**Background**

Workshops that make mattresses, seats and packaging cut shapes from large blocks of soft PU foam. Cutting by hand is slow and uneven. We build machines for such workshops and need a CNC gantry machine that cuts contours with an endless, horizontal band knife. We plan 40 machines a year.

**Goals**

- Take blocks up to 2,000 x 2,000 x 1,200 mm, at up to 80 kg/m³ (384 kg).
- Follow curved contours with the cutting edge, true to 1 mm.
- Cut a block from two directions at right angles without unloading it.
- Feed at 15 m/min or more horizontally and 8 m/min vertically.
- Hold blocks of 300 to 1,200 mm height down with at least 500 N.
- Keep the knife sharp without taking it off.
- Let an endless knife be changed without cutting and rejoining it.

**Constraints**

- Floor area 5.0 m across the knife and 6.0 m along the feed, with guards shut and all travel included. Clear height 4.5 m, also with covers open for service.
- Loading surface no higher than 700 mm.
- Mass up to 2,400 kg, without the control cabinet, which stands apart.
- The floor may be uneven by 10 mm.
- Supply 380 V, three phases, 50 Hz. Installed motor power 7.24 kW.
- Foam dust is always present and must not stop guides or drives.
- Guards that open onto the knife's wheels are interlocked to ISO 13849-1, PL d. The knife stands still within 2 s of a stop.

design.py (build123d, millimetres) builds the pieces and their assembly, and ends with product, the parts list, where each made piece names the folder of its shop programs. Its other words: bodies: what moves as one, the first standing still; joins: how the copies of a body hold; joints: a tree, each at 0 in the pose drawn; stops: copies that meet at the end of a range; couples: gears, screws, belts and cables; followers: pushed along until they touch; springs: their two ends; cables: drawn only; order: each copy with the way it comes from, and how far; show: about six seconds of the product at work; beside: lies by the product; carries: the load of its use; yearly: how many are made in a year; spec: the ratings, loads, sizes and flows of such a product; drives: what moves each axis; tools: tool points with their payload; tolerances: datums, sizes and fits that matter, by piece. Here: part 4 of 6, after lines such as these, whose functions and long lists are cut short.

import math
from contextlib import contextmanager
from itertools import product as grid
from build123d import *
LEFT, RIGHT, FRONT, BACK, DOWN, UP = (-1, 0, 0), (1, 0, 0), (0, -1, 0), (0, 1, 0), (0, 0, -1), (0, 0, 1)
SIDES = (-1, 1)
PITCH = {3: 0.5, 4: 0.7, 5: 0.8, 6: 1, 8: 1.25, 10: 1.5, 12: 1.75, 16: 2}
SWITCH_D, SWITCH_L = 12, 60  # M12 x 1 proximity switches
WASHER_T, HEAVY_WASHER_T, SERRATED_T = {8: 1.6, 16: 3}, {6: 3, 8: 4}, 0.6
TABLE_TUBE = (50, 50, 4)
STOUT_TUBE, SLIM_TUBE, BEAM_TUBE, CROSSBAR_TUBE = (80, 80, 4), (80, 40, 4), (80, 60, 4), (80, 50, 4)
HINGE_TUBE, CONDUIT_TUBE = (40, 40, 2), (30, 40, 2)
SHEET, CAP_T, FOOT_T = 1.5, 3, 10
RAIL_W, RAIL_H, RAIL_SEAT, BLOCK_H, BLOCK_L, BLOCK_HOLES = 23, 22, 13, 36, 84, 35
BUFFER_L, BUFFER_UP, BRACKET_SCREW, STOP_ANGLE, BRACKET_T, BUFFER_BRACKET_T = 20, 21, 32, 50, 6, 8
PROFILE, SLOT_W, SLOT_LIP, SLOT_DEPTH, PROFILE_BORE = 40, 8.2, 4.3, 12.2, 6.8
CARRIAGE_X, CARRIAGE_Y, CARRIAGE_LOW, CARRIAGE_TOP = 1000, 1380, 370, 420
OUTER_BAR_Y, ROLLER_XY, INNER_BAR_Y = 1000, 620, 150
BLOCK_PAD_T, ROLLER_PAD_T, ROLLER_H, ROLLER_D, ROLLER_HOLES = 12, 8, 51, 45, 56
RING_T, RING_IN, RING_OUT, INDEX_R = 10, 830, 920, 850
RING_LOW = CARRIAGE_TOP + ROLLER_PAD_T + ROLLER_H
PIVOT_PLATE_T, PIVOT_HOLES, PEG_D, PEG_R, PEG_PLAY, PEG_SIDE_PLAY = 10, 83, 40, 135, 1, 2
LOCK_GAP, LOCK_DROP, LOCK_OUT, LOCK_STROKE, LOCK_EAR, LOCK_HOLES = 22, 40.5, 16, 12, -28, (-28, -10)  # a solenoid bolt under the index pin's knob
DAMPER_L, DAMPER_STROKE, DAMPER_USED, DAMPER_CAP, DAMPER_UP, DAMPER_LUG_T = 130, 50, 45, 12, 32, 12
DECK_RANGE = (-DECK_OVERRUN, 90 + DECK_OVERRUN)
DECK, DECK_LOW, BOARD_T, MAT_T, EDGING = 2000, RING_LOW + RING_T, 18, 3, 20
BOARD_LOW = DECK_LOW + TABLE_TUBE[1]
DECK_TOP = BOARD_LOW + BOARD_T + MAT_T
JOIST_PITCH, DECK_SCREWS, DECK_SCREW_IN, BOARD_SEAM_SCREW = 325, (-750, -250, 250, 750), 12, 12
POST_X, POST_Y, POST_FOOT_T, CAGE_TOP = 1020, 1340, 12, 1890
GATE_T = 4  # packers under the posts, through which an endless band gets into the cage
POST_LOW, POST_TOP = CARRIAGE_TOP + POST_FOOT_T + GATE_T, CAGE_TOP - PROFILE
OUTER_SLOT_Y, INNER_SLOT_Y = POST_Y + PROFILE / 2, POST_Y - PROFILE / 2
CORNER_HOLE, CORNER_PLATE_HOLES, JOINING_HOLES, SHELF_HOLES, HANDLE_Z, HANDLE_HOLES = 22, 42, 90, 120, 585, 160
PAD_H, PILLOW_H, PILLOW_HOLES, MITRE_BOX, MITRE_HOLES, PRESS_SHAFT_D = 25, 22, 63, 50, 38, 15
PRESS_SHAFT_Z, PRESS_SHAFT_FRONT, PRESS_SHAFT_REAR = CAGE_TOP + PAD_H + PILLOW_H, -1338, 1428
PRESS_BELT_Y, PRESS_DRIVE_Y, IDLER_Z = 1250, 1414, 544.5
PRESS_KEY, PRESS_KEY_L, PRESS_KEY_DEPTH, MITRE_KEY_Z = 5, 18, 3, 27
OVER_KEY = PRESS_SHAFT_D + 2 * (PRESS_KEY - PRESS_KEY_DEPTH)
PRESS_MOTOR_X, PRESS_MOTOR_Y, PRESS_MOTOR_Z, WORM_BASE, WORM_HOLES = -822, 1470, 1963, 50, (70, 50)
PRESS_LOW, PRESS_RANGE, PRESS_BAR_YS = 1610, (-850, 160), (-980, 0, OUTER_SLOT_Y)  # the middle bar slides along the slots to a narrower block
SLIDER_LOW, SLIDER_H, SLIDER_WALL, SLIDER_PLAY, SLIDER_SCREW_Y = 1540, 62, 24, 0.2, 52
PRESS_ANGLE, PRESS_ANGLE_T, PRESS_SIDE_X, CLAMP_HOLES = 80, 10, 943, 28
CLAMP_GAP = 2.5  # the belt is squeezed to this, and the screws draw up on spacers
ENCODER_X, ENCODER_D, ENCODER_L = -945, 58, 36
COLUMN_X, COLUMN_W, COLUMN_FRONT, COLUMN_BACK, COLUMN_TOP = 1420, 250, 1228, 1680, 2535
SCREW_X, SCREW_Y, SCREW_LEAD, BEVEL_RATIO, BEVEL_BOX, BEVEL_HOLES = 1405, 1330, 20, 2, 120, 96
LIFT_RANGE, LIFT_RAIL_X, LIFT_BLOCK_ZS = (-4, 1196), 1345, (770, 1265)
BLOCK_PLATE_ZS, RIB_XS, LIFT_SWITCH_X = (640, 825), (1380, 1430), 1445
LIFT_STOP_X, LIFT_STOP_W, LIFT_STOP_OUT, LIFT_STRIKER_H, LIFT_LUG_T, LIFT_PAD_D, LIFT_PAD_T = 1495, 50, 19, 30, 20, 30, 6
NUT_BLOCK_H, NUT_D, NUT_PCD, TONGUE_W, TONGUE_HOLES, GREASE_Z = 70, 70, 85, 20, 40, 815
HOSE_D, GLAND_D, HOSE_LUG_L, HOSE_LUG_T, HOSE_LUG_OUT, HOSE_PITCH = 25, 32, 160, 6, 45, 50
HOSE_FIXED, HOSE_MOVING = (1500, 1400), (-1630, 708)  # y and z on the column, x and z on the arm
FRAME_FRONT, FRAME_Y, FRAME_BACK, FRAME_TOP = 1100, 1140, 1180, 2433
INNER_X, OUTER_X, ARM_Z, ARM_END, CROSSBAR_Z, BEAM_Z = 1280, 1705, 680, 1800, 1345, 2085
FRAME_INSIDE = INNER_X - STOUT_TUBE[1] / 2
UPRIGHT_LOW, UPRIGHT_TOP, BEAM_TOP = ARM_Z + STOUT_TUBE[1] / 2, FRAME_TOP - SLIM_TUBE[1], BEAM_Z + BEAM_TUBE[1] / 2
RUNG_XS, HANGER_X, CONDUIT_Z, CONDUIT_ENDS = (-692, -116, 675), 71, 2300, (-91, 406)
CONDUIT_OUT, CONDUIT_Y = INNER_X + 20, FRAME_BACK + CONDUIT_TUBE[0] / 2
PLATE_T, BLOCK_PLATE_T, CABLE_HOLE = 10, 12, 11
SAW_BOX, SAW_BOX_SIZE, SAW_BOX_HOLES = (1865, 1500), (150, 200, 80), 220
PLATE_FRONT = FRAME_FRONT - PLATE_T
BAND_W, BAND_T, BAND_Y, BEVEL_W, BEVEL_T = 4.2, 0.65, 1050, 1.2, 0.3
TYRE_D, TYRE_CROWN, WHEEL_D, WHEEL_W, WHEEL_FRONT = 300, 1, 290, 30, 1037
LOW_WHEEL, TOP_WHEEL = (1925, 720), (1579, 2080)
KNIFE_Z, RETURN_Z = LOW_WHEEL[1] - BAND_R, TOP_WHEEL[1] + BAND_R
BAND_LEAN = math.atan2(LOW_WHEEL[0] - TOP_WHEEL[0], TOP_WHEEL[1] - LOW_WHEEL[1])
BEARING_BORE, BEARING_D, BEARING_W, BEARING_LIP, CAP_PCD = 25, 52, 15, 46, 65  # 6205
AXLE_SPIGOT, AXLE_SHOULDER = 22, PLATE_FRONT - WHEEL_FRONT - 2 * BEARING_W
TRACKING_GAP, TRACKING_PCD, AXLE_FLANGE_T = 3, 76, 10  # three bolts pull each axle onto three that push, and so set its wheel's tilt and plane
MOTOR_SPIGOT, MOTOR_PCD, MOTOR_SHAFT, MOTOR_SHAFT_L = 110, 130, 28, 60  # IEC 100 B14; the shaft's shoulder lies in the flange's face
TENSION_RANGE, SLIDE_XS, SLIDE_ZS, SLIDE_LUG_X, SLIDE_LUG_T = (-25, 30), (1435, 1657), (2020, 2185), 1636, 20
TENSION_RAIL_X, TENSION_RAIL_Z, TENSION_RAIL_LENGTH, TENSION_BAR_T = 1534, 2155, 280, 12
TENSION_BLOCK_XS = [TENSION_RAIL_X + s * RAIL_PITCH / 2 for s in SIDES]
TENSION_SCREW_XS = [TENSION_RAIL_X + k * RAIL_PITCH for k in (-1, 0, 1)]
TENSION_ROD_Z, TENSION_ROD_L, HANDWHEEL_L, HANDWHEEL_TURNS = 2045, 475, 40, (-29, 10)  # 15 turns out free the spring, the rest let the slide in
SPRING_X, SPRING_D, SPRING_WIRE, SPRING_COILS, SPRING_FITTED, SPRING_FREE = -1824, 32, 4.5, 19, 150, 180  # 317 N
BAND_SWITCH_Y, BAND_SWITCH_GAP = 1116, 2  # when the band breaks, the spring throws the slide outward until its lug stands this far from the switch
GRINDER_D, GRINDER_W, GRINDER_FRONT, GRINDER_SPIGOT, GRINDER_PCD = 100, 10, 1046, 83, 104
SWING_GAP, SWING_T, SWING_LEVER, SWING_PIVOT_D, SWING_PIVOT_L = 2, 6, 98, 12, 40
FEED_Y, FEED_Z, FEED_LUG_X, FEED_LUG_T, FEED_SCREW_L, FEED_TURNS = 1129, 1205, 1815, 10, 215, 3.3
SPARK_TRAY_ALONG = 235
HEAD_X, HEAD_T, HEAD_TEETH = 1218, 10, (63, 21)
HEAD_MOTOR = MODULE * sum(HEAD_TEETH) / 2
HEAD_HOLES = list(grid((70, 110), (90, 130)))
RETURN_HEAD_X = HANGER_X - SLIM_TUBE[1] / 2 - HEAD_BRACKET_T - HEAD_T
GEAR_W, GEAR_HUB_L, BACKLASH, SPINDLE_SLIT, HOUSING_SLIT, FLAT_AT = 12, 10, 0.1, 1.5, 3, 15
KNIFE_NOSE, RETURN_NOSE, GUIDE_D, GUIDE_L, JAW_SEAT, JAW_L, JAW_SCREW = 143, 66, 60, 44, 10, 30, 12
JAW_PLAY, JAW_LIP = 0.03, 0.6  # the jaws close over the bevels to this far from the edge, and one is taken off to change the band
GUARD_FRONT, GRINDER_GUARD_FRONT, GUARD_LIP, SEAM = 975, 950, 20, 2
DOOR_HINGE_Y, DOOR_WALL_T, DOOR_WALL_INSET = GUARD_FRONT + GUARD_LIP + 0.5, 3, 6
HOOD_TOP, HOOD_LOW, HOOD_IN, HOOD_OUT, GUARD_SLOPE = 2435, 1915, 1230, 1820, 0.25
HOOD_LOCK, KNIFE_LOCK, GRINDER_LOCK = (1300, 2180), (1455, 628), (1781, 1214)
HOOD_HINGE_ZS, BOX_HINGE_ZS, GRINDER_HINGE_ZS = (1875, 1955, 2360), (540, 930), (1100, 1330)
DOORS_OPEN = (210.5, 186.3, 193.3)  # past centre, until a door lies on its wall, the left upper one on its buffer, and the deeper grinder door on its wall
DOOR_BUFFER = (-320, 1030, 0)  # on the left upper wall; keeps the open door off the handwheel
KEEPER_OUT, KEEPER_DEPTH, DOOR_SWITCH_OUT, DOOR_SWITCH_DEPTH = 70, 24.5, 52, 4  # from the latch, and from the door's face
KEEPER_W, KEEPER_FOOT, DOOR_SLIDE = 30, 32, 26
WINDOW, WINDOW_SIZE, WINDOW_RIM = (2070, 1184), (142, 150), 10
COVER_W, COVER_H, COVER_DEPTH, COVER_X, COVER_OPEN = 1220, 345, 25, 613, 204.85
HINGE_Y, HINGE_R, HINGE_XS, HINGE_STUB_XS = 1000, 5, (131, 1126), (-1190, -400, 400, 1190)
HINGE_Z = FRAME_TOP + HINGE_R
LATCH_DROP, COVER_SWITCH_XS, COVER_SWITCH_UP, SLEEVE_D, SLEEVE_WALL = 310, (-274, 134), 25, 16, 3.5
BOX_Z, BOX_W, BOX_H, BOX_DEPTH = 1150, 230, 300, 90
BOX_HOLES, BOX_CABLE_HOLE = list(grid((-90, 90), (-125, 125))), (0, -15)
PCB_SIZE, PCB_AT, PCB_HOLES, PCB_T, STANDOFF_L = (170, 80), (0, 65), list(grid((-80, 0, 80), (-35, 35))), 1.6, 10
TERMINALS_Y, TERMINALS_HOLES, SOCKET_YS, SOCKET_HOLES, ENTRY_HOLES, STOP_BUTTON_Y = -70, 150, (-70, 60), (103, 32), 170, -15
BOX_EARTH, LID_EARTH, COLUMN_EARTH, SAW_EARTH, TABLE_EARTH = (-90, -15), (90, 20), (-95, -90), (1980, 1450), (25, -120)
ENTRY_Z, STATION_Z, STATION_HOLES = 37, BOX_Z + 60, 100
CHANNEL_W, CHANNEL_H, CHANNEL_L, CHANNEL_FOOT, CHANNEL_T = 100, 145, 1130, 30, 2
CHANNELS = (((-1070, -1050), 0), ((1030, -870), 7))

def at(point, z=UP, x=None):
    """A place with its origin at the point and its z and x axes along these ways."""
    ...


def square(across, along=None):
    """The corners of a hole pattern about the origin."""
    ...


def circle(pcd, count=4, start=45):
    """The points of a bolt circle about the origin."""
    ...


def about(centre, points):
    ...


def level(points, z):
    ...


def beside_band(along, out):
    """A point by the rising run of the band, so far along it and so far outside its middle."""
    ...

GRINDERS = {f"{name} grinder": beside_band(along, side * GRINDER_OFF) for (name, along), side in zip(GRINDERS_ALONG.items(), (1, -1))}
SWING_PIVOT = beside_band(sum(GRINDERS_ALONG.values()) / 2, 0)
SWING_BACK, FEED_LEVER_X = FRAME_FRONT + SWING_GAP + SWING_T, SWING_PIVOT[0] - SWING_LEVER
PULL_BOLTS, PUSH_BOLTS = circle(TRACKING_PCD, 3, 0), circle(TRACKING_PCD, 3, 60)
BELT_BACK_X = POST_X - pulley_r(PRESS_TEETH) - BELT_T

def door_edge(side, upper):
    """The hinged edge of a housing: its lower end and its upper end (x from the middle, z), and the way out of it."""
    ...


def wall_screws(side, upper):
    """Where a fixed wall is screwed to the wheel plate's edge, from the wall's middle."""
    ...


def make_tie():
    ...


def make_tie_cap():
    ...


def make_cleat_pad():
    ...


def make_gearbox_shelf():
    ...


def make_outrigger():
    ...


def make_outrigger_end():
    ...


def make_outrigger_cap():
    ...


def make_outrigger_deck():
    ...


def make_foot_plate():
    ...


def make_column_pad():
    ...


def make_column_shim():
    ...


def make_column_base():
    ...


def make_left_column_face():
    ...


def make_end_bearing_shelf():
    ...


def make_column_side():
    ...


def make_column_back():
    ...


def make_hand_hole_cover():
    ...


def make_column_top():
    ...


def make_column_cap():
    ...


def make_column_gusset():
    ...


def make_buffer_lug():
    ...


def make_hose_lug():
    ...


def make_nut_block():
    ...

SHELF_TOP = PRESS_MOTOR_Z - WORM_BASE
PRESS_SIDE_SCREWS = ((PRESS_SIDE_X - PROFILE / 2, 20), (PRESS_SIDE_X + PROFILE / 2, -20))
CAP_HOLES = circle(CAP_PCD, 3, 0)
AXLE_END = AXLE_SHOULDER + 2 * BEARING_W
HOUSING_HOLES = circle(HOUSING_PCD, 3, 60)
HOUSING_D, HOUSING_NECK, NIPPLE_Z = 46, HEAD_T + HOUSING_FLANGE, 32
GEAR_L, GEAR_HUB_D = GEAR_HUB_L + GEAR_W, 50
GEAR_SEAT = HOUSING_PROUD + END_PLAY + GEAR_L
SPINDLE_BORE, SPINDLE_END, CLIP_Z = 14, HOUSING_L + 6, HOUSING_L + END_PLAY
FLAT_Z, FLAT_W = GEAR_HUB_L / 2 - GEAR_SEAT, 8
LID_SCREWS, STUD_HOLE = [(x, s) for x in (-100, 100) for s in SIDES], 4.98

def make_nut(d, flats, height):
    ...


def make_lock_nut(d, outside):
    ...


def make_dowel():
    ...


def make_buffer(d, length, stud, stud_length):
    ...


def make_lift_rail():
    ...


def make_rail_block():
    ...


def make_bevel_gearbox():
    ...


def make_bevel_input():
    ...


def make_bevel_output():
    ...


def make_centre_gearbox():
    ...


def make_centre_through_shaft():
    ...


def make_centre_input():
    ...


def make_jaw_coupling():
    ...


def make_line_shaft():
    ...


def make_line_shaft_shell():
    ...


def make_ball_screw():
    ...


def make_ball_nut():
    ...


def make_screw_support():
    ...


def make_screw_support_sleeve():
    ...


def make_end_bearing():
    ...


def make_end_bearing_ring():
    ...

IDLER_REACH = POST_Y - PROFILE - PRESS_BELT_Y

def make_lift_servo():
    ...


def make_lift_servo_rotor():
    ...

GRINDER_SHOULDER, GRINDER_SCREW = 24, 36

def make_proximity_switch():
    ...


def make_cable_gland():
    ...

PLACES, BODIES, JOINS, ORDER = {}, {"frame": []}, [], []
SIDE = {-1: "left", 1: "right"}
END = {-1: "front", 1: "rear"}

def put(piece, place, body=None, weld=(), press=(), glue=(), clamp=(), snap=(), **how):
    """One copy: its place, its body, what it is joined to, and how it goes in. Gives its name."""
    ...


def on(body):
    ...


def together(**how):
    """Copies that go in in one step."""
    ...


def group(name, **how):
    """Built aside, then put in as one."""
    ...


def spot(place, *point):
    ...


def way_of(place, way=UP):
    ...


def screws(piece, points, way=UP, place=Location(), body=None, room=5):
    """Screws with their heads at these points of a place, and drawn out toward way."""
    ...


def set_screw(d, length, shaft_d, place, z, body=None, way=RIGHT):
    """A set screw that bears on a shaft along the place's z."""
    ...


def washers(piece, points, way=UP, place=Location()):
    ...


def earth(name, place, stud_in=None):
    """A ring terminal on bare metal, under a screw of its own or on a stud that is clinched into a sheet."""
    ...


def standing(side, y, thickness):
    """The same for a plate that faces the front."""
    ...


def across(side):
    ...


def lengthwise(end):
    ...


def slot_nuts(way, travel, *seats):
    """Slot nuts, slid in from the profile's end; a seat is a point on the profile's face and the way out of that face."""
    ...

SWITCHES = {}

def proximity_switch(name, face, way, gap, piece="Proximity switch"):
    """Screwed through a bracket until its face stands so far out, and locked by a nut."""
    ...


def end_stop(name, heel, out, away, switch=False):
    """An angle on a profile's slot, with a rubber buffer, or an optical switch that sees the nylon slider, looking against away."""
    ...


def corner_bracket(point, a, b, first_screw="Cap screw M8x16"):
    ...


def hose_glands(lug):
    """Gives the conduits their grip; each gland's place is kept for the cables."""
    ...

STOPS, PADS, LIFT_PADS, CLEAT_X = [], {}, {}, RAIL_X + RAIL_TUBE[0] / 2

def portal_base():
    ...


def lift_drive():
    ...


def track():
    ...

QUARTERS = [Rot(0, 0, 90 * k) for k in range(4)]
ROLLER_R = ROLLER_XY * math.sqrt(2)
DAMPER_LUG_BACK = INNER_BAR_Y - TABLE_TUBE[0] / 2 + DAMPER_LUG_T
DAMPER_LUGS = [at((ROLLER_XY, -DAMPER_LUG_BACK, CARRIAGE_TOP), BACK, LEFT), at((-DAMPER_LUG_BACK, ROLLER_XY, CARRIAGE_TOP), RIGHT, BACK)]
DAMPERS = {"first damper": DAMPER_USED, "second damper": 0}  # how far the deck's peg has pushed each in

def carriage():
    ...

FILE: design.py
def turntable():
    plate_top = CARRIAGE_TOP + PIVOT_PLATE_T
    with on("table"):
        for k, quarter in enumerate(QUARTERS):
            fork = quarter * Rot(0, 0, 45) * Pos(ROLLER_R, 0, CARRIAGE_TOP + ROLLER_PAD_T)
            with together():
                put("Roller fork", fork)
                put("Roller wheel", fork * at((0, 0, ROLLER_H - ROLLER_D / 2), RIGHT), f"roller {k + 1}")
            screws("Cap screw M6x10, thread lock", [(0, s * ROLLER_HOLES / 2, 3) for s in SIDES], UP, fork)
        bearing = at((0, 0, plate_top))
        with together():
            put("Pivot bearing", bearing)
            put("Pivot bearing ring", bearing, "turntable")
        screws("Cap screw M10x25", level(square(PIVOT_HOLES), 14), UP, bearing)
        with together(way=DOWN, travel=75):
            put("Index plunger", at((-INDEX_R, 0, CARRIAGE_TOP)))
            put("Index pin", at((-INDEX_R, 0, CARRIAGE_TOP)), "index pin")
        put("Plunger nut", at((-INDEX_R, 0, plate_top)), travel=60)
        lock = at((-INDEX_R, -LOCK_GAP, CARRIAGE_TOP), DOWN, BACK)
        with together(way=DOWN, travel=75):
            put("Deck lock", lock)
            put("Deck lock bolt", lock * at((0, 0, LOCK_DROP), RIGHT), "deck lock")
        screws("Cap screw M5x10", [(x, LOCK_EAR, 3) for x in LOCK_HOLES], UP, lock)
        for (name, pushed), lug in zip(DAMPERS.items(), DAMPER_LUGS):
            nose = lug * Pos(0, DAMPER_UP, DAMPER_LUG_BACK - PEG_D / 2 - DAMPER_CAP - DAMPER_STROKE + DAMPER_USED)
            with together(way=way_of(lug), travel=50):
                put("Damper body", nose)
                put("Damper rod", nose * Pos(0, 0, -pushed), name)
            put("Plunger nut", lug * at((0, DAMPER_UP, 0), DOWN), way=way_of(lug, DOWN), travel=50)
    z, rim = DECK_LOW + TABLE_TUBE[1] / 2, (DECK - TABLE_TUBE[0]) / 2
    with on("turntable"):
        with group("deck frame"):
            rims = []
            for quarter in QUARTERS:
                rims.append(put("Deck rim", quarter * Pos(0, -rim, z), weld=rims[-1:] + rims[:len(rims) // 3]))
            joists = [put("Deck joist" if k else "Deck centre joist", at((0, k * JOIST_PITCH, z)), weld=rims[1::2]) for k in range(-2, 3)]
            row = [rims[0], *joists, rims[2]]
            noggins = [put("Deck noggin", at((0, (k - 2.5) * JOIST_PITCH, z), UP, BACK), weld=row[k:k + 2]) for k in range(6)]
            ring = []  # butt-welded into one, and ground flush underneath
            for quarter, under in zip(QUARTERS, (joists[1:4], [joists[4], noggins[5]], joists[1:4], [joists[0], noggins[0]])):
                ring.append(put("Ring quarter", quarter * Pos(0, 0, RING_LOW), weld=under + ring[-1:] + ring[:len(ring) // 3], way=DOWN))
            put("Stop peg", at((ROLLER_XY, 0, DECK_LOW), FRONT, DOWN), weld=joists[2], way=DOWN)
            with group("deck hub", way=DOWN):
                hub = put("Hub plate", at((0, 0, RING_LOW)), weld=[joists[2], *noggins[2:4]])
                put("Pivot pin", at((0, 0, RING_LOW - 52)), weld=hub, way=DOWN)
        set_screw(6, 6, 29.98, bearing, 35.5)
        boards = [put("Deck board", quarter * Pos(0, 0, BOARD_LOW)) for quarter in QUARTERS[::2]]
        screws("Countersunk screw M4x25", [(x, s * BOARD_SEAM_SCREW, BOARD_LOW + BOARD_T) for x in DECK_SCREWS for s in SIDES])
        for quarter in QUARTERS:
            edge = quarter * at((0, -DECK / 2, DECK_TOP), DOWN, LEFT)
            put("Deck edging", edge)
            screws("Countersunk screw M4x25", [(x, DECK_SCREW_IN, 0) for x in DECK_SCREWS], DOWN, edge)
        put("Deck mat", at((0, 0, BOARD_LOW + BOARD_T)), glue=boards)
    STOPS.extend({"joint": "turntable", "at": v, "between": [hub, "Stop peg-1"]} for v in DECK_RANGE)


CORNERS = list(grid(SIDES, SIDES))
PRESS_STOP_ZS = (SLIDER_LOW + PRESS_RANGE[0] - BUFFER_L, SLIDER_LOW + SLIDER_H + PRESS_RANGE[1] + BUFFER_L)
BAR_Z, PRESS_Z = CAGE_TOP - PROFILE / 2, PRESS_LOW + PROFILE / 2


def cage_post(s, end):
    x, y, half = s * POST_X, end * POST_Y, PROFILE / 2
    with together(travel=20):
        for v in SIDES:
            put("Gate packer", at((x, y + v * half, POST_LOW - GATE_T), UP, across(s)))
    put("Cage post", at((x, y, (POST_LOW + POST_TOP) / 2), RIGHT, UP))
    screws("Cap screw M8x35", [(x, y + v * half, CARRIAGE_TOP) for v in SIDES], DOWN)
    idler = at((x, y - end * PROFILE, IDLER_Z), lengthwise(-end))
    handle = at((x + s * half, end * INNER_SLOT_Y, HANDLE_Z), across(s), UP)
    seats = [((x - s * half, end * OUTER_SLOT_Y, z), across(-s)) for z in (POST_LOW + CORNER_HOLE, POST_TOP - CORNER_HOLE)]
    seats += [((x + s * half, end * OUTER_SLOT_Y, BAR_Z - CORNER_PLATE_HOLES), across(s)), (idler.position, lengthwise(-end))]
    if end < 0:
        seats += [(spot(handle, v * HANDLE_HOLES / 2, 0, 0), across(s)) for v in SIDES]
    else:
        seats += [((x, y + PROFILE, z + v * BRACKET_SCREW), BACK) for z, v in zip(PRESS_STOP_ZS, SIDES)]
    slot_nuts(UP, POST_TOP - POST_LOW, *seats)
    corner_bracket((x - s * half, end * OUTER_SLOT_Y, POST_LOW), across(-s), UP, "Cap screw M8x20")
    with together(way=lengthwise(-end), travel=30):
        put("Idler stud", idler)
        put("Press idler", idler * Pos(0, 0, IDLER_REACH), f"{SIDE[s]} {END[end]} idler")
    if end < 0:
        put("Pull handle", handle, way=across(s))
        screws("Cap screw M8x16", [(v * HANDLE_HOLES / 2, 0, 5) for v in SIDES], UP, handle)
    with on("press"):
        slider = put("Slider", at((x, y, SLIDER_LOW), UP, across(s)), travel=400)
        put("Press bracket A" if s != end else "Press bracket B", at((s * BELT_BACK_X, y, PRESS_LOW), DOWN, lengthwise(-s)), way=across(-s))
        screws("Cap screw M6x25", [(s * (BELT_BACK_X - PRESS_ANGLE_T), y + v * SLIDER_SCREW_Y, SLIDER_LOW + SLIDER_H / 2) for v in SIDES], across(-s))
    if end > 0:
        buffers = [end_stop(f"{SIDE[s]} press {name}", (x, y + PROFILE, z), BACK, (0, 0, v), s < 0) for name, z, v in zip(("low", "high"), PRESS_STOP_ZS, SIDES)]
        STOPS.extend({"joint": "hold-down", "at": v, "between": [slider, buffer]} for v, buffer in zip(PRESS_RANGE, buffers) if buffer)


def press_frame():
    inner, half, top = PRESS_SIDE_X - PROFILE, PROFILE / 2, PRESS_LOW + PROFILE
    with group("press frame", travel=400):
        for s in SIDES:
            put("Press side", at((s * PRESS_SIDE_X, 0, PRESS_Z), UP, BACK))
            slot_nuts(BACK, 2 * CARRIAGE_Y, *[((s * x, end * (POST_Y + y), PRESS_LOW), DOWN) for x, y in PRESS_SIDE_SCREWS for end in SIDES],
                      *[((s * (inner + half), y, top), UP) for y in PRESS_BAR_YS], *[((s * inner, y - half - CORNER_HOLE, PRESS_Z), across(-s)) for y in PRESS_BAR_YS])
        for y in PRESS_BAR_YS:
            with group(f"press bar at {y:g}"):
                put("Press bar", at((0, y, PRESS_Z)))
                for s in SIDES:
                    slot_nuts(across(s), 100, ((s * (inner + half - JOINING_HOLES), y, top), UP), ((s * (inner - CORNER_HOLE), y - half, PRESS_Z), FRONT))
            for s in SIDES:
                corner_bracket((s * inner, y - half, PRESS_Z), across(-s), FRONT)
                plate = at((s * (inner + half - JOINING_HOLES / 2), y, top))
                put("Joining plate", plate)
                screws("Cap screw M8x16", [(v * JOINING_HOLES / 2, 0, 5) for v in SIDES], UP, plate)
    screws("Cap screw M8x20", [(s * x, end * (POST_Y + y), PRESS_LOW - PRESS_ANGLE_T) for x, y in PRESS_SIDE_SCREWS for s, end in CORNERS], DOWN)


def pillow_block(seat, body, **how):
    """Slid onto its shaft, which lies along the seat's y."""
    ring = seat * at((0, 0, PAD_H + PILLOW_H), BACK, RIGHT)
    with together(**how):
        put("Pillow block", seat * Pos(0, 0, PAD_H))
        put("Pillow block ring", ring, body)
    set_screw(4, 4, PRESS_SHAFT_D, ring, 13, body)


def press_pulley(point, body, piece="Press pulley", **how):
    place = at(point, BACK, UP)
    if body != "press motor":
        put("Parallel key", place, body, travel=20)
    name = put(piece, place, body, **how)
    set_screw(5, 8 if piece == "Slip pulley" else 16, OVER_KEY, place, 0, body)
    return name


PULLEYS = {}
CROSS_SEAT = at((20, OUTER_SLOT_Y, CAGE_TOP), UP, BACK)
ENCODER = Vector(ENCODER_X, OUTER_SLOT_Y, PRESS_SHAFT_Z)


def cage_top():
    half = PROFILE / 2
    for s in SIDES:
        put("Cage side bar", at((s * POST_X, 0, BAR_Z), UP, BACK))
        slot_nuts(FRONT, CARRIAGE_Y, ((s * POST_X, 0, CAGE_TOP), UP))
    for end in SIDES:
        y = end * OUTER_SLOT_Y
        rear = [(CROSS_SEAT.position, UP), ((ENCODER_X, POST_Y, BAR_Z), FRONT)] + [((PRESS_MOTOR_X + v * SHELF_HOLES / 2, CARRIAGE_Y, BAR_Z), BACK) for v in SIDES]
        with group(f"{END[end]} cage bar"):
            put("Cage end bar", at((0, y, BAR_Z)))
            slot_nuts(LEFT, 2 * POST_X + PROFILE, *[((s * (POST_X - half - CORNER_HOLE), y, POST_TOP), DOWN) for s in SIDES], *rear * (end > 0))
    ports = list(grid((-POST_X, POST_X), (-OUTER_SLOT_Y, INNER_SLOT_Y)))
    washers("Heavy washer M8", level(ports, CAGE_TOP))
    screws("Cap screw M8x60", level(ports, CAGE_TOP + HEAVY_WASHER_T[8]))
    for s, end in CORNERS:
        corner_bracket((s * (POST_X - half), end * OUTER_SLOT_Y, POST_TOP), across(-s), DOWN)
        plate = at((s * (POST_X + half), end * OUTER_SLOT_Y, BAR_Z - CORNER_PLATE_HOLES / 2), across(s), lengthwise(s))
        put("Corner plate", plate, way=across(s), travel=50)
        screws("Cap screw M8x16", [(0, v * CORNER_PLATE_HOLES / 2, 5) for v in SIDES], UP, plate)
    seats = {s: [at((s * POST_X, y, CAGE_TOP)) for y in (0, -INNER_SLOT_Y)] for s in SIDES}
    boxes = {s: at((s * POST_X, OUTER_SLOT_Y, PRESS_SHAFT_Z), UP, across(-s)) for s in SIDES}
    for seat in (*seats[-1], *seats[1], CROSS_SEAT):
        put("Bearing pad", seat, travel=50)
        screws(f"Countersunk screw M8x{80 if seat.position.Y < -1 else 35}", [(0, 0, PAD_H)], UP, seat)
    for s in SIDES:
        put("Gearbox pad", at((s * POST_X, OUTER_SLOT_Y, CAGE_TOP)), travel=50)
        screws("Countersunk screw M8x80", [(0, 0, -MITRE_BOX / 2)], UP, boxes[s])
    for s in SIDES:
        body, x = f"{SIDE[s]} press shaft", s * POST_X
        through, side = at(boxes[s].position, FRONT, UP), at(boxes[s].position, across(-s), UP)
        with group(body, path=[(20 * (s > 0), 0, 0), (0, 0, 100)][s < 0:]):
            put("Press shaft", at((x, PRESS_SHAFT_FRONT, PRESS_SHAFT_Z), UP, BACK), body)
            pillow_block(seats[s][0], body, way=FRONT, travel=1400)
            for end in SIDES:
                PULLEYS[s, end] = press_pulley((x, end * PRESS_BELT_Y, PRESS_SHAFT_Z), body, way=lengthwise(end))
            pillow_block(seats[s][1], body, way=FRONT)
            put("Parallel key", through * Pos(0, 0, MITRE_KEY_Z), body, travel=20)
            with together(way=BACK):
                put("Mitre gearbox", boxes[s])
                put("Mitre through sleeve", through, body)
                put("Mitre side sleeve", side, "press cross shaft")
            set_screw(4, 6, OVER_KEY, through, 30, body)
        if s < 0:
            with group("press cross shaft", path=[(20, 0, 0), (0, 0, 100)]):
                put("Press cross shaft", at((18 - POST_X, OUTER_SLOT_Y, PRESS_SHAFT_Z)), "press cross shaft")
                pillow_block(CROSS_SEAT, "press cross shaft", way=RIGHT, travel=1100)
                with together(way=LEFT, travel=100):
                    put("Press encoder", at(ENCODER, RIGHT, UP))
                    put("Press encoder sleeve", at(ENCODER, RIGHT, BACK), "press cross shaft")
                set_screw(4, 4, PRESS_SHAFT_D, at(ENCODER, RIGHT, BACK), ENCODER_L / 2 + 5, "press cross shaft")
                for end in SIDES:
                    put("Parallel key", at((end * (POST_X - MITRE_KEY_Z), OUTER_SLOT_Y, PRESS_SHAFT_Z), RIGHT, UP), "press cross shaft", travel=20)
        set_screw(4, 6, OVER_KEY, side, 30, "press cross shaft")
        screws("Cap screw M4x60", level(square(MITRE_HOLES), MITRE_BOX / 2), UP, boxes[s])
    for seat in (*seats[-1], *seats[1], CROSS_SEAT):
        screws("Cap screw M6x20", [(v * PILLOW_HOLES / 2, 0, PAD_H + 6) for v in SIDES], UP, seat)
    screws("Cap screw M8x16", [(ENCODER_X, POST_Y - 5, BAR_Z)], FRONT)
    shelf = at((PRESS_MOTOR_X, PRESS_MOTOR_Y, SHELF_TOP), DOWN, LEFT)
    put("Motor shelf", shelf, way=BACK)
    screws("Cap screw M8x16", [(PRESS_MOTOR_X + v * SHELF_HOLES / 2, CARRIAGE_Y + 5, BAR_Z) for v in SIDES], BACK)
    with group("press gear motor", travel=100):
        with together():
            put("Press gear motor", at((PRESS_MOTOR_X, PRESS_MOTOR_Y, PRESS_MOTOR_Z), FRONT))
            put("Press gear motor shaft", at((PRESS_MOTOR_X, PRESS_MOTOR_Y, PRESS_MOTOR_Z), FRONT, UP), "press motor")
        PULLEYS["motor"] = press_pulley((PRESS_MOTOR_X, PRESS_DRIVE_Y, PRESS_MOTOR_Z), "press motor", "Slip pulley", way=FRONT)
    screws("Cap screw M6x16", level(square(*WORM_HOLES), 5), UP, shelf)
    PULLEYS["driven"] = press_pulley((-POST_X, PRESS_DRIVE_Y, PRESS_SHAFT_Z), "left press shaft", "Press drive pulley", way=BACK)
    put("Press drive belt", at((-POST_X, PRESS_DRIVE_Y, PRESS_SHAFT_Z), BACK, (PRESS_MOTOR_X + POST_X, 0, PRESS_MOTOR_Z - PRESS_SHAFT_Z)), in_place="wound")
    for s, end in CORNERS:
        # Endless, and so slipped over its shaft before the pillow blocks are screwed down
        put("Press belt", at((s * POST_X, end * PRESS_BELT_Y, IDLER_Z), BACK, UP), in_place="wound")
        clamp = at((s * (BELT_BACK_X + CLAMP_GAP), end * PRESS_BELT_Y, SLIDER_LOW + SLIDER_H / 2), across(s))
        for v in SIDES:
            put("Clamp spacer", clamp * Pos(v * CLAMP_HOLES / 2, 0, -CLAMP_GAP), "press", path=[(s * 5, 0, 0), (0, -end * 80, 0)])
        put("Belt clamp", clamp, "press", way=lengthwise(-end), travel=60)
        screws("Cap screw M5x20", [(v * CLAMP_HOLES / 2, 0, -CLAMP_GAP - PRESS_ANGLE_T) for v in SIDES], DOWN, clamp, "press", room=110)


OPEN = Pos(0, HINGE_Y, HINGE_Z) * Rot(-COVER_OPEN, 0, 0) * Pos(0, -HINGE_Y, -HINGE_Z)
COVERS = {s: OPEN * at((s * COVER_X, HINGE_Y - COVER_DEPTH, FRAME_TOP), BACK, LEFT) for s in SIDES}
LATCHES = {f"{SIDE[s]} cover": COVERS[s] * Pos(0, HINGE_R - LATCH_DROP, 0) for s in SIDES}
# Each door: its side, whether it hangs on the upper wall, its panels, its latch, its face, its hinges' heights, and how far it opens
DOORS = {f"{SIDE[s]} upper door": (s, True, [f"{SIDE[s].title()} hood", f"{SIDE[s].title()} sloping guard"], HOOD_LOCK, GUARD_FRONT, (door_edge(s, True)[0].Y + 80, *HOOD_HINGE_ZS), DOORS_OPEN[s < 0]) for s in SIDES}
DOORS |= {f"{SIDE[s]} lower door": (s, False, [f"{SIDE[s].title()} wheel guard", f"{SIDE[s].title()} knife cover"], KNIFE_LOCK, GUARD_FRONT, BOX_HINGE_ZS, DOORS_OPEN[0]) for s in SIDES}
DOORS |= {"grinder door": (1, False, ["Grinder guard"], GRINDER_LOCK, GRINDER_GUARD_FRONT, GRINDER_HINGE_ZS, DOORS_OPEN[2])}
LATCHES |= {name: at((s * lock[0], front, lock[1]), BACK, across(s)) for name, (s, _, _, lock, front, *_) in DOORS.items()}
TENSION_RAIL_Y = FRAME_FRONT + BLOCK_H


def latch(name):
    with together(way=way_of(LATCHES[name]), travel=30):
        put("Latch body", LATCHES[name], name)
        put("Latch tongue", LATCHES[name], name + " latch")
    put("Latch bezel", LATCHES[name] * Pos(0, 0, -5), name, way=way_of(LATCHES[name], DOWN), travel=20)


def saw_frame():
    top_z, upright_z = FRAME_TOP - SLIM_TUBE[1] / 2, (UPRIGHT_LOW + UPRIGHT_TOP) / 2
    upright = lambda x, z: at((x, FRAME_Y, z), LEFT, UP)
    shims_y = FRAME_BACK + BLOCK_PLATE_T
    with together(way=FRONT, travel=20):
        for s in SIDES:
            put("Tongue shim", at((s * SCREW_X, shims_y, LIFT_BLOCK_ZS[0]), BACK))
            for z in LIFT_BLOCK_ZS:
                put("Block shim", at((s * LIFT_RAIL_X, shims_y, z), BACK))
    with group("saw frame", path=[(0, -40, 0), (0, 0, 2200)]):
        top = put("Top chord", at((0, FRAME_Y, top_z)))
        inner = {s: put("Inner upright", upright(s * INNER_X, upright_z), weld=top, way=DOWN) for s in SIDES}
        beam = put("Lower chord", at((0, FRAME_Y, BEAM_Z)), weld=list(inner.values()), way=FRONT)
        for x in COVER_SWITCH_XS:
            put("Chord sleeve", at((x, FRAME_Y, BEAM_TOP), FRONT, DOWN), weld=beam, way=DOWN)
        rungs = [put("Rung", upright(x, (UPRIGHT_TOP + BEAM_TOP) / 2), weld=[top, beam], way=FRONT) for x in RUNG_XS]
        hanger = put("Hanger", upright(HANGER_X, UPRIGHT_TOP - 50), weld=top, way=FRONT)
        put("Head bracket", at((RETURN_HEAD_X + HEAD_T, FRAME_Y, RETURN_Z + ARM_Z - KNIFE_Z), RIGHT, BACK), weld=hanger, way=FRONT)
        conduits = [put(f"{SIDE[s].title()} conduit", at(((s * CONDUIT_OUT + tip) / 2, CONDUIT_Y, CONDUIT_Z)), weld=[inner[s], *near], way=BACK)
                    for s, tip, near in zip(SIDES, CONDUIT_ENDS, (rungs[:2], rungs[2:]))]
        rail_back = HINGE_Y + 3 + HINGE_TUBE[0]
        stubs = [put("Hinge rail stub", at((x, (rail_back + FRAME_FRONT) / 2, top_z), UP, BACK), weld=top, way=FRONT) for x in HINGE_STUB_XS]
        rail = put("Hinge rail", at((0, rail_back - HINGE_TUBE[0] / 2, top_z)), weld=stubs, way=FRONT)
        for s in SIDES:
            outer = put("Outer upright", upright(s * OUTER_X, upright_z), weld=top, way=DOWN)
            crossbar = put("Crossbar", at((s * (INNER_X + OUTER_X + (STOUT_TUBE[1] - SLIM_TUBE[1]) / 2) / 2, FRAME_Y, CROSSBAR_Z)), weld=[inner[s], outer], way=FRONT)
            arm = put("Lower arm", at((s * (FRAME_INSIDE + ARM_END) / 2, FRAME_Y, ARM_Z)), weld=[inner[s], outer], way=DOWN)
            put("Head bracket", at((min(s * FRAME_INSIDE, s * (HEAD_X + HEAD_T)), FRAME_Y, ARM_Z), RIGHT, BACK), weld=arm, way=across(-s))
            lower = put("Lower block plate", standing(s, FRAME_BACK, BLOCK_PLATE_T), weld=[inner[s], arm], way=BACK)
            for x in RIB_XS:
                put("Block plate rib", at((s * x + 5, FRAME_BACK, UPRIGHT_LOW), LEFT, FRONT), weld=[lower, arm], way=FRONT)
            striker = put("Lift striker", at((s * LIFT_STOP_X, shims_y, LIFT_BLOCK_ZS[0])), weld=lower, way=BACK)
            STOPS.extend({"joint": "lift", "at": v, "between": [striker, pad]} for v, pad in zip(LIFT_RANGE, LIFT_PADS[s]) if s < 0)
            put("Upper block plate", standing(s, FRAME_BACK, BLOCK_PLATE_T), weld=[inner[s], crossbar], way=BACK)
            plate = put(f"{SIDE[s].title()} wheel plate", standing(s, PLATE_FRONT, PLATE_T), weld=[top, inner[s], outer, arm], way=FRONT)
            for side, _, _, (x, z), front, *_ in DOORS.values():
                if side == s:
                    put("Door keeper" if front == GUARD_FRONT else "Long door keeper", at((s * (x + KEEPER_OUT), PLATE_FRONT, z), across(-s), (0, 0, s)), weld=plate, way=FRONT)
            if s > 0:
                x, z = beside_band(SPARK_TRAY_ALONG, 0)
                put("Spark tray", at((x, PLATE_FRONT, z), (-math.sin(BAND_LEAN), 0, math.cos(BAND_LEAN))), weld=plate, way=FRONT)
                put("Feed lug", at((FEED_LUG_X, FRAME_FRONT, FEED_Z), RIGHT, BACK), weld=plate, way=BACK)
            else:
                put("Spring lug", at((SPRING_X, FRAME_FRONT, TENSION_ROD_Z), RIGHT, BACK), weld=plate, way=BACK)
                put("Tension rail bar", at((0, TENSION_RAIL_Y, TENSION_RAIL_Z), BACK, LEFT), weld=[inner[s], outer], way=BACK)
                put("Hose lug", at((HOSE_MOVING[0], FRAME_BACK, HOSE_MOVING[1])), weld=arm, way=BACK)
            keeper = put("Latch keeper", at((s * COVER_X, FRAME_FRONT, BEAM_Z - 10)), weld=beam, way=FRONT)
            leaves = []
            for x, hand in zip(HINGE_XS, (s, -s)):  # pins opposed, so that the cover can't slide off
                with together(way=FRONT):
                    put(f"{SIDE[hand].title()}-hand hinge pin", at((s * x, HINGE_Y, HINGE_Z), RIGHT, BACK), weld=rail)
                    leaves.append(put(f"{SIDE[hand].title()}-hand hinge socket", OPEN * at((s * x, HINGE_Y, HINGE_Z), RIGHT, BACK), f"{SIDE[s]} cover"))
            cover = put("Top cover", COVERS[s], f"{SIDE[s]} cover", weld=leaves)
            STOPS.extend({"joint": f"{SIDE[s]} cover", "at": v, "between": [cover, other]} for v, other in ((0, rail), (COVER_OPEN, keeper)))
        for s, tip, conduit in zip(SIDES, CONDUIT_ENDS, conduits):
            for x, out in ((s * CONDUIT_OUT, s), (tip, -s)):
                put("Conduit bush", at((x, CONDUIT_Y, CONDUIT_Z), across(out)), press=conduit, way=across(out), travel=15)
    hose_glands(PLACES["Hose lug"][1])
    for s in SIDES:
        for z in LIFT_BLOCK_ZS:
            screws("Cap screw M6x20", [(s * LIFT_RAIL_X + u, FRAME_BACK, z + v) for u, v in square(BLOCK_HOLES)], FRONT)
        screws("Cap screw M10x30, thread lock", [(s * SCREW_X, FRAME_BACK, LIFT_BLOCK_ZS[0] + v * TONGUE_HOLES / 2) for v in SIDES], FRONT)
        put("Grease nipple", at((s * SCREW_X, FRAME_BACK, GREASE_Z), FRONT), way=FRONT, travel=10)
        latch(f"{SIDE[s]} cover")
    for name, (s, _, _, (x, z), front, *_) in DOORS.items():
        proximity_switch(name, (s * (x + DOOR_SWITCH_OUT), front + DOOR_SWITCH_DEPTH, z), FRONT, KEEPER_DEPTH - DOOR_SWITCH_DEPTH, "Safety switch")
        put("Grommet", at((s * (x + DOOR_SWITCH_OUT), FRAME_FRONT, z), FRONT), press=f"{SIDE[s].title()} wheel plate-1", way=BACK, travel=15)
    for s, x in zip(SIDES, COVER_SWITCH_XS):
        put("Cover switch arm", at((x, FRAME_Y, BEAM_TOP)), way=FRONT)
        screws("Hex bolt M8x100", [(x, FRAME_Y, BEAM_TOP + 3)])
        put("Nut M8", at((x, FRAME_Y, BEAM_TOP - BEAM_TUBE[1]), DOWN), way=DOWN, travel=45)
        proximity_switch(f"{SIDE[s]} cover", (x, GUARD_FRONT + 4, BEAM_TOP + COVER_SWITCH_UP), FRONT, HINGE_Y + 11 - GUARD_FRONT, "Safety switch")
        put("Saw junction box", at((s * SAW_BOX[0], FRAME_FRONT, SAW_BOX[1]), BACK), way=BACK)
        screws("Cap screw M5x10", [(s * SAW_BOX[0], FRAME_FRONT + 3, SAW_BOX[1] + v * SAW_BOX_HOLES / 2) for v in SIDES], BACK)
    face = Vector(TENSION_RANGE[0] - SLIDE_LUG_X - SLIDE_LUG_T - BAND_SWITCH_GAP, BAND_SWITCH_Y, TENSION_ROD_Z)
    put("Limit switch", at(face, RIGHT), way=LEFT, travel=SWITCH_L + 5)
    put("Switch nut", at((-OUTER_X - SLIM_TUBE[1] / 2, face.Y, face.Z), LEFT, UP), way=LEFT, travel=25)
    SWITCHES["band"] = face - Vector(SWITCH_L, 0, 0)
    earth("saw", at((-SAW_EARTH[0], FRAME_FRONT, SAW_EARTH[1]), BACK))


def bearing_pair(place, seat, outer_body, inner_body):
    """Two 6205 side by side from the place's z = 0, pressed in from +z. Gives the inner rings."""
    rings = []
    for k in range(2):
        with together(way=way_of(place), travel=50):
            put("Sealed 2RS bearing outer ring", place * Pos(0, 0, k * BEARING_W), outer_body, press=seat)
            rings.append(put("Sealed 2RS bearing inner ring", place * Pos(0, 0, k * BEARING_W), inner_body))
    return rings


def idler_wheel(name, x, z, carrier):
    axle_at = at((x, PLATE_FRONT, z), FRONT, across(math.copysign(1, x)))
    wheel_at = at((x, PLATE_FRONT - AXLE_END, z), BACK, way_of(axle_at, RIGHT))
    with together(path=[(0, 95, 0), (math.copysign(500, x), 0, 0)]) if z > CROSSBAR_Z else together(way=BACK, travel=30):  # the upper ones pass in front of the column
        for u, v in PUSH_BOLTS:
            put("Hex bolt M8x25, thread lock", at(spot(axle_at, u, v, TRACKING_GAP - 25), BACK), carrier)
    axle = put("Stub axle", axle_at, carrier, way=FRONT)
    screws("Hex bolt M8x25, thread lock", level(PULL_BOLTS, -PLATE_T), DOWN, axle_at, carrier)
    with group(name, way=FRONT), on(name):
        wheel = put("Idler wheel", wheel_at)
        put("Wheel tyre", wheel_at, glue=wheel, way=FRONT)
        rings = bearing_pair(axle_at * Pos(0, 0, AXLE_SHOULDER), wheel, name, carrier)
        put("Bearing cap", axle_at * Pos(0, 0, AXLE_END), way=FRONT)
        screws("Cap screw M4x12, thread lock", level(CAP_HOLES, AXLE_END + CAP_T), UP, axle_at)
    JOINS.extend([ring, axle, "press"] for ring in rings)
    put("Lock nut KM5, thread lock", axle_at * Pos(0, 0, AXLE_END), carrier, way=FRONT, travel=30)


WHEELS = {"lower left wheel": (-LOW_WHEEL[0], LOW_WHEEL[1]), "upper right wheel": TOP_WHEEL, "tension wheel": (-TOP_WHEEL[0], TOP_WHEEL[1])}
HEADS = {"left twist": (-HEAD_X, KNIFE_Z, -1), "right twist": (HEAD_X, KNIFE_Z, 1), "return twist": (RETURN_HEAD_X, RETURN_Z, 1)}
JAM_NUT_T = 8
HANDWHEEL_X = SPRING_X - SPRING_FITTED - WASHER_T[16] - JAM_NUT_T
FEED_KNOB_X = OUTER_X - SLIM_TUBE[1] / 2


def band_drive():
    motor = at((LOW_WHEEL[0], FRAME_FRONT, LOW_WHEEL[1]), FRONT)
    with together(way=BACK):
        put("Band motor", motor)
        put("Band motor rotor", motor, "drive wheel")
    screws("Cap screw M8x25, thread lock", level(circle(MOTOR_PCD), PLATE_T), UP, motor)
    with on("drive wheel"):
        wheel_at = at((LOW_WHEEL[0], WHEEL_FRONT, LOW_WHEEL[1]), BACK)
        with group("drive wheel", way=FRONT):
            put("Wheel tyre", wheel_at, glue=put("Drive wheel", wheel_at), way=FRONT)
        put("Shaft washer", at(wheel_at.position, FRONT), way=FRONT, travel=20)
        screws("Cap screw M10x25, thread lock", [(0, 0, -5)], DOWN, wheel_at)
    with together(path=[(0, 0, 70), (0, 85, 0), (-700, 0, 0)]):
        put("Tension rail", at((TENSION_RAIL_LENGTH / 2 - TENSION_RAIL_X, TENSION_RAIL_Y, TENSION_RAIL_Z), FRONT, LEFT))
        for x in TENSION_BLOCK_XS:
            put("Tension rail block", at((-x, TENSION_RAIL_Y, TENSION_RAIL_Z), FRONT, LEFT), "tension slide")
    screws("Cap screw M6x25", [(-x, TENSION_RAIL_Y - RAIL_SEAT, TENSION_RAIL_Z) for x in TENSION_SCREW_XS], FRONT, room=30)
    with on("tension slide"):
        with group("tension slide", way=FRONT):
            slide = put("Tension slide", standing(-1, PLATE_FRONT, PLATE_T))
            lug = put("Tension slide lug", at((-SLIDE_LUG_X, FRAME_FRONT, TENSION_ROD_Z), LEFT, BACK), weld=slide, way=BACK)
        screws("Cap screw M6x16, thread lock", [(u - x, PLATE_FRONT, TENSION_RAIL_Z + v) for x in TENSION_BLOCK_XS for u, v in square(BLOCK_HOLES)], FRONT)
    STOPS.extend({"joint": "tension", "at": v, "between": [slide, "Left wheel plate-1"]} for v in TENSION_RANGE)
    for name, (x, z) in WHEELS.items():
        idler_wheel(name, x, z, "tension slide" if name == "tension wheel" else "saw")
    rod = lambda x: at((x, FRAME_Y, TENSION_ROD_Z), LEFT, UP)
    with on("handwheel"):
        put("Tension rod", rod(HANDWHEEL_X - HANDWHEEL_L), way=LEFT, travel=500)
        stop = put("Prevailing nut M16", at((-SLIDE_LUG_X - HANDWHEEL_TURNS[0] * PITCH[16], FRAME_Y, TENSION_ROD_Z), RIGHT, UP), path=[(40, 0, 0), (0, 64, 0), (-500, 0, 0)])
        put("Tension spring", rod(SPRING_X), "saw", way=LEFT, travel=220)
        put("Washer M16", rod(SPRING_X - SPRING_FITTED), way=LEFT)
        put("Thin nut M16", rod(HANDWHEEL_X + JAM_NUT_T), way=LEFT)
        put("Handwheel", rod(HANDWHEEL_X), way=LEFT)
        set_screw(6, 8, 16, rod(HANDWHEEL_X), 11)
    STOPS.append({"joint": "handwheel", "at": 360 * HANDWHEEL_TURNS[0], "between": [stop, lug]})


def sharpener():
    """The spring lifts both wheels off the band; unscrewing the knob draws them on."""
    x, z = SWING_PIVOT
    (x1, z1), (x0, z0) = GRINDERS.values()
    with group("grinder swing", way=BACK), on("grinder swing"):
        plate = put("Swing plate", at((x, SWING_BACK - SWING_T, z), BACK, LEFT))
        put("Swing boss", at((x, FRAME_FRONT, z), UP, BACK), weld=plate, way=BACK)
        for name, (u, w) in GRINDERS.items():
            motor = at((u, SWING_BACK, w), FRONT, (x1 - x0, 0, z1 - z0))
            with together(way=BACK):
                put("Grinder motor", motor)
                put("Grinder motor rotor", motor * Rot(0, 0, 180 * (w < z)), name)
            screws("Cap screw M6x16, thread lock", level(circle(GRINDER_PCD), -10), DOWN, motor)
    put("Shoulder screw, thread lock", at((x, FRAME_FRONT, z), BACK), way=BACK)
    for name, rotor in zip(GRINDERS, PLACES["Grinder motor rotor"]):
        put("Grinding wheel", rotor, name, way=FRONT)
        set_screw(5, 8, 11, rotor, GRINDER_SCREW, name)
    shank_at = lambda u: at((u, FEED_Y, FEED_Z), RIGHT, UP)
    put("Feed spring", shank_at(FEED_LUG_X + FEED_LUG_T), way=BACK)
    with on("feed knob"):
        stop = put("Prevailing nut M8", shank_at(FEED_KNOB_X + SLIM_TUBE[1] + FEED_TURNS * PITCH[8]), way=BACK)
        knob = put("Feed knob", at((FEED_KNOB_X, FEED_Y, FEED_Z), LEFT, UP), way=LEFT, travel=FEED_SCREW_L + 5)
        put("Prevailing nut M8", shank_at(FEED_LEVER_X + SWING_T), way=RIGHT, travel=20)
    STOPS.extend({"joint": "feed knob", "at": v, "between": [piece, "Outer upright-2"]} for v, piece in ((-360 * FEED_TURNS, stop), (0, knob)))

def twist_head(name, x, z, s):
    """Built on the bench. The head's z runs from the plate's inner face away from the guide, and its x toward the cutting edge."""
    head, knife, rotor = at((x, BAND_Y, z), across(s), FRONT), name != "return twist", name + " rotor"
    motor = at((x + s * HEAD_T, BAND_Y + HEAD_MOTOR, z), across(-s), DOWN if knife else BACK)
    shaft, nose = at(motor.position, across(-s), FRONT), KNIFE_NOSE if knife else RETURN_NOSE
    with group(name + " head", path=[(-s * 170, 0, 0), (0, 0, 300), (0, -700, 0), (s * 1300, 0, 0)] if knife else [(0, -400, 0)]):
        put("Head plate", at((min(x, x + s * HEAD_T), BAND_Y, z), RIGHT, BACK))
        put("Head housing", head, way=across(s))
        screws("Cap screw M4x16, thread lock", level(HOUSING_HOLES, HOUSING_NECK), UP, head)
        put("Grease nipple", head * at((0, HOUSING_D / 2, NIPPLE_Z), BACK), way=way_of(head, BACK), travel=10)
        with together(way=across(s)):
            put("Twist servo", motor)
            put("Twist servo rotor", shaft, rotor)
        screws("Cap screw M5x16", level(circle(70), -7), DOWN, motor)
        pinion = shaft * Pos(0, 0, HEAD_T + GEAR_SEAT - GEAR_L)
        put("Servo pinion", pinion, rotor, way=across(-s))
        set_screw(4, 6, 13, pinion, GEAR_W + 4, rotor)
        with group(name + " spindle", way=across(-s)), on(name):
            spindle_copy = put("Knife spindle" if knife else "Return spindle", head)
            put("Spindle gear", head * Pos(0, 0, -GEAR_SEAT), way=across(s))
            set_screw(6, 8, 2 * FLAT_AT, head, FLAT_Z, way=BACK)
            for turn in (0, 180):
                jaw = head * Pos(0, 0, JAW_L / 2 - nose) * Rot(turn, 0, 0)
                put("Guide jaw", jaw, way=FRONT)
                screws("Cap screw M4x16, thread lock", [(-JAW_LIP, JAW_SCREW, 0)], RIGHT, jaw)
        put("Retaining ring", head * Pos(0, 0, CLIP_Z), name, snap=spindle_copy, way=across(s), travel=15)
    washers("Heavy washer M8", [(x, BAND_Y + u, z + v) for u, v in HEAD_HOLES], across(-s))
    screws("Cap screw M8x25", [(x - s * HEAVY_WASHER_T[8], BAND_Y + u, z + v) for u, v in HEAD_HOLES], across(-s))


DOOR_AXES = {}


def doors(s, upper):
    """A fixed wall with the doors that are welded to its hinges. It is slid up along its edge, so that the latches pass behind their keepers."""
    low, high, out = [Vector(s * v.X, 0, v.Y) for v in door_edge(s, upper)]
    along, wall_name = (high - low).normalized(), f"{SIDE[s].title()} {'upper' if upper else 'lower'} wall"
    place = at((low + high) / 2, -out, out.cross(Vector(BACK)))
    with group(wall_name.lower(), path=[[round(v, 4) for v in along * -DOOR_SLIDE], (0, -300, 0)]):
        wall = rests_on = put(wall_name, place)
        if upper and s < 0:
            rests_on = put("Rubber buffer", place * at(DOOR_BUFFER, DOWN), way=out, travel=15)
        for name, (side, hung_high, panels, _, front, heights, wide) in DOORS.items():
            if (side, hung_high) != (s, upper):
                continue
            leaves = []
            for z in heights:
                hand = s if z == heights[-1] else -s  # the top pin is opposed, so that the door can't be lifted off
                pin = at(low + along * ((z - low.Z) / along.Z) + out * HINGE_R + Vector(0, DOOR_HINGE_Y, 0), Vector(BACK).cross(out), BACK)
                with together(way=FRONT):
                    put(f"{SIDE[hand].title()}-hand door hinge pin", pin, weld=wall)
                    leaves.append((z, put(f"{SIDE[hand].title()}-hand door hinge socket", pin, name)))
            DOOR_AXES[name] = pin.position, way_of(pin, DOWN)
            hung = []
            for panel in panels:
                near = [leaf for z, leaf in leaves if ("hood" in panel) == (z > HOOD_LOW) and "knife" not in panel]
                hung.append(put(panel, at((0, front, 0), BACK, LEFT), name, weld=near + hung, way=FRONT))
            if front == GRINDER_GUARD_FRONT:
                put("Window pane", at((WINDOW[0], front + SHEET, WINDOW[1]), BACK), name, glue=hung, way=BACK)
                put("Window rim", at((WINDOW[0], front, WINDOW[1]), FRONT), name, glue=hung, way=FRONT)
            latch(name)
            STOPS.extend({"joint": name, "at": v, "between": [hung[0], other]} for v, other in ((0, f"{SIDE[s].title()} wheel plate-1"), (wide, rests_on)))
    screws("Button screw M5x12", [(x, PLATE_FRONT + PLATE_T / 2, 0) for x in wall_screws(s, upper)], DOWN, place)


BOX = at((-COLUMN_X, COLUMN_BACK, BOX_Z), BACK, LEFT)
LID = BOX * at((0, 0, BOX_DEPTH + 2 * SHEET), DOWN, LEFT)


def connector_box():
    posts = about(PCB_AT, PCB_HOLES) + [(s * TERMINALS_HOLES / 2, TERMINALS_Y) for s in SIDES]
    with group("connector box", way=BACK):
        box = put("Connector box", BOX)
        with together(way=FRONT, travel=20):
            for x, y in posts:
                put("Standoff", BOX * Pos(x, y, 0), press=box)  # clinched into the sheet
        earth("box", BOX * at((*BOX_EARTH, 0), UP, FRONT), box)
    screws("Button screw M6x10", level(BOX_HOLES, SHEET), UP, BOX)
    earth("column", BOX * at((*COLUMN_EARTH, 0), UP, BACK))
    put("Sensor board", BOX * Pos(*PCB_AT, STANDOFF_L), way=BACK)
    screws("Pan screw M3x6", level(posts[:-2], STANDOFF_L + PCB_T), UP, BOX)
    put("Terminal strip", BOX * Pos(0, TERMINALS_Y, STANDOFF_L), way=BACK)
    screws("Pan screw M3x6", level(posts[-2:], STANDOFF_L + 1.5), UP, BOX)
    sockets = [(piece, BOX * at((BOX_W / 2, y, 42), RIGHT, BACK), square(*SOCKET_HOLES)) for piece, y in zip(("Power socket", "Signal socket"), SOCKET_YS)]
    for piece, place, holes in sockets + [("Cable entry plate", BOX * at((0, -BOX_H / 2, ENTRY_Z), FRONT), [(s * ENTRY_HOLES / 2, 0) for s in SIDES])]:
        put(piece, place, way=way_of(place), travel=40)
        screws("Tapping screw 4.2x9.5", level(holes, 4), UP, place)
    with group("connector box lid", way=BACK):
        earth("lid", LID * at((*LID_EARTH, 0), UP, BACK), put("Connector box lid", LID))
        put("Stop button", LID * at((0, STOP_BUTTON_Y, 0), DOWN), way=BACK)
        put("Stop contact block", LID * at((0, STOP_BUTTON_Y, SHEET), DOWN), way=FRONT)
    for s in SIDES:
        screws("Tapping screw 4.2x9.5", [(x, s * (BOX_H / 2 + SHEET), 13) for x, v in LID_SCREWS if v == s], (0, s, 0), LID)


def cable_covers():
    for s, (point, turn) in zip(SIDES, CHANNELS):
        place = Pos(*point, 0) * Rot(0, 0, turn) * at((0, 0, CHANNEL_H), DOWN, LEFT)
        with group(f"{SIDE[s]} cable cover", way=way_of(place, FRONT), travel=1600):
            put("Cable cover side", place * at((-CHANNEL_W / 2, 0, 0), RIGHT, BACK), weld=put("Cable cover", place), way=DOWN)


portal_base()
lift_drive()
track()
with on("table"):
    carriage()
    turntable()
    for corner in CORNERS:
        cage_post(*corner)
    with on("press"):
        press_frame()
    cage_top()
with on("saw"):
    saw_frame()
    band_drive()
    sharpener()
    for head_name, head_place in HEADS.items():
        twist_head(head_name, *head_place)
    # The endless band is passed under the front posts, one packer at a time, and laid into the slit heads and round the wheels
    put("Band knife", at((0, BAND_Y, 0), BACK, LEFT), in_place="wound")
    for door_wall_is_upper, door_side in grid((True, False), SIDES):
        doors(door_side, door_wall_is_upper)
connector_box()
cable_covers()


def copies(name, piece):
    return [place * piece for place in PLACES[name]]


if __name__ == "__main__":
    assembly = Compound(children=[
        *copies("Tie", make_tie()),  # Tie
        *copies("Gearbox shelf", make_gearbox_shelf()),  # Gearbox shelf
        *copies("Tie cap", make_tie_cap()),  # Tie cap
        *copies("Column pad", make_column_pad()),  # Column pad
        *copies("Cleat pad", make_cleat_pad()),  # Cleat pad
        *copies("Outrigger", make_outrigger()),  # Outrigger
        *copies("Outrigger end", make_outrigger_end()),  # Outrigger end
        *copies("Outrigger cap", make_outrigger_cap()),  # Outrigger cap
        *copies("Outrigger deck", make_outrigger_deck()),  # Outrigger deck
        *copies("Foot plate", make_foot_plate()),  # Foot plate
        *copies("Column shim", make_column_shim()),  # Column shim
        *copies("Column base", make_column_base()),  # Column base
        *copies("Left column face", make_left_column_face()),  # Left column face
        *copies("Column side", make_column_side()),  # Column side
        *copies("End bearing shelf", make_end_bearing_shelf()),  # End bearing shelf
        *copies("Column back", make_column_back()),  # Column back
        *copies("Column top", make_column_top()),  # Column top
        *copies("Column gusset", make_column_gusset()),  # Column gusset
        *copies("Buffer lug", make_buffer_lug()),  # Buffer lug
        *copies("Hose lug", make_hose_lug()),  # Hose lug
        *copies("Bevel gearbox", make_bevel_gearbox()),  # Bevel gearbox
        *copies("Bevel input", make_bevel_input()),  # Bevel input
        *copies("Bevel output", make_bevel_output()),  # Bevel output
        *copies("Dowel", make_dowel()),  # Dowel
        *copies("Jaw coupling", make_jaw_coupling()),  # Jaw coupling
        *copies("End bearing", make_end_bearing()),  # End bearing
        *copies("End bearing ring", make_end_bearing_ring()),  # End bearing ring
        *copies("Ball screw", make_ball_screw()),  # Ball screw
        *copies("Ball nut", make_ball_nut()),  # Ball nut
        *copies("Nut block", make_nut_block()),  # Nut block
        *copies("Hand hole cover", make_hand_hole_cover()),  # Hand hole cover
        *copies("Column cap", make_column_cap()),  # Column cap
        *copies("Screw support", make_screw_support()),  # Screw support
        *copies("Screw support sleeve", make_screw_support_sleeve()),  # Screw support sleeve
        *copies("Lock nut KM6, thread lock", make_lock_nut(30, 45)),  # Lock nut KM6, thread lock
        *copies("Lift buffer", make_buffer(LIFT_PAD_D, LIFT_PAD_T, 8, 12)),  # Lift buffer
        *copies("Lift rail", make_lift_rail()),  # Lift rail
        *copies("Lift rail block", make_rail_block()),  # Lift rail block
        *copies("Conduit gland", make_cable_gland()),  # Conduit gland
        *copies("Gland nut", make_nut(GLAND_D, 41, 7)),  # Gland nut
        *copies("Limit switch", make_proximity_switch()),  # Limit switch
        *copies("Switch nut", make_nut(SWITCH_D, 18, 6)),  # Switch nut
        *copies("Line shaft", make_line_shaft()),  # Line shaft
        *copies("Line shaft shell", make_line_shaft_shell()),  # Line shaft shell
        *copies("Centre gearbox", make_centre_gearbox()),  # Centre gearbox
        *copies("Centre through shaft", make_centre_through_shaft()),  # Centre through shaft
        *copies("Centre input", make_centre_input()),  # Centre input
        *copies("Lift servo", make_lift_servo()),  # Lift servo
        *copies("Lift servo rotor", make_lift_servo_rotor()),  # Lift servo rotor
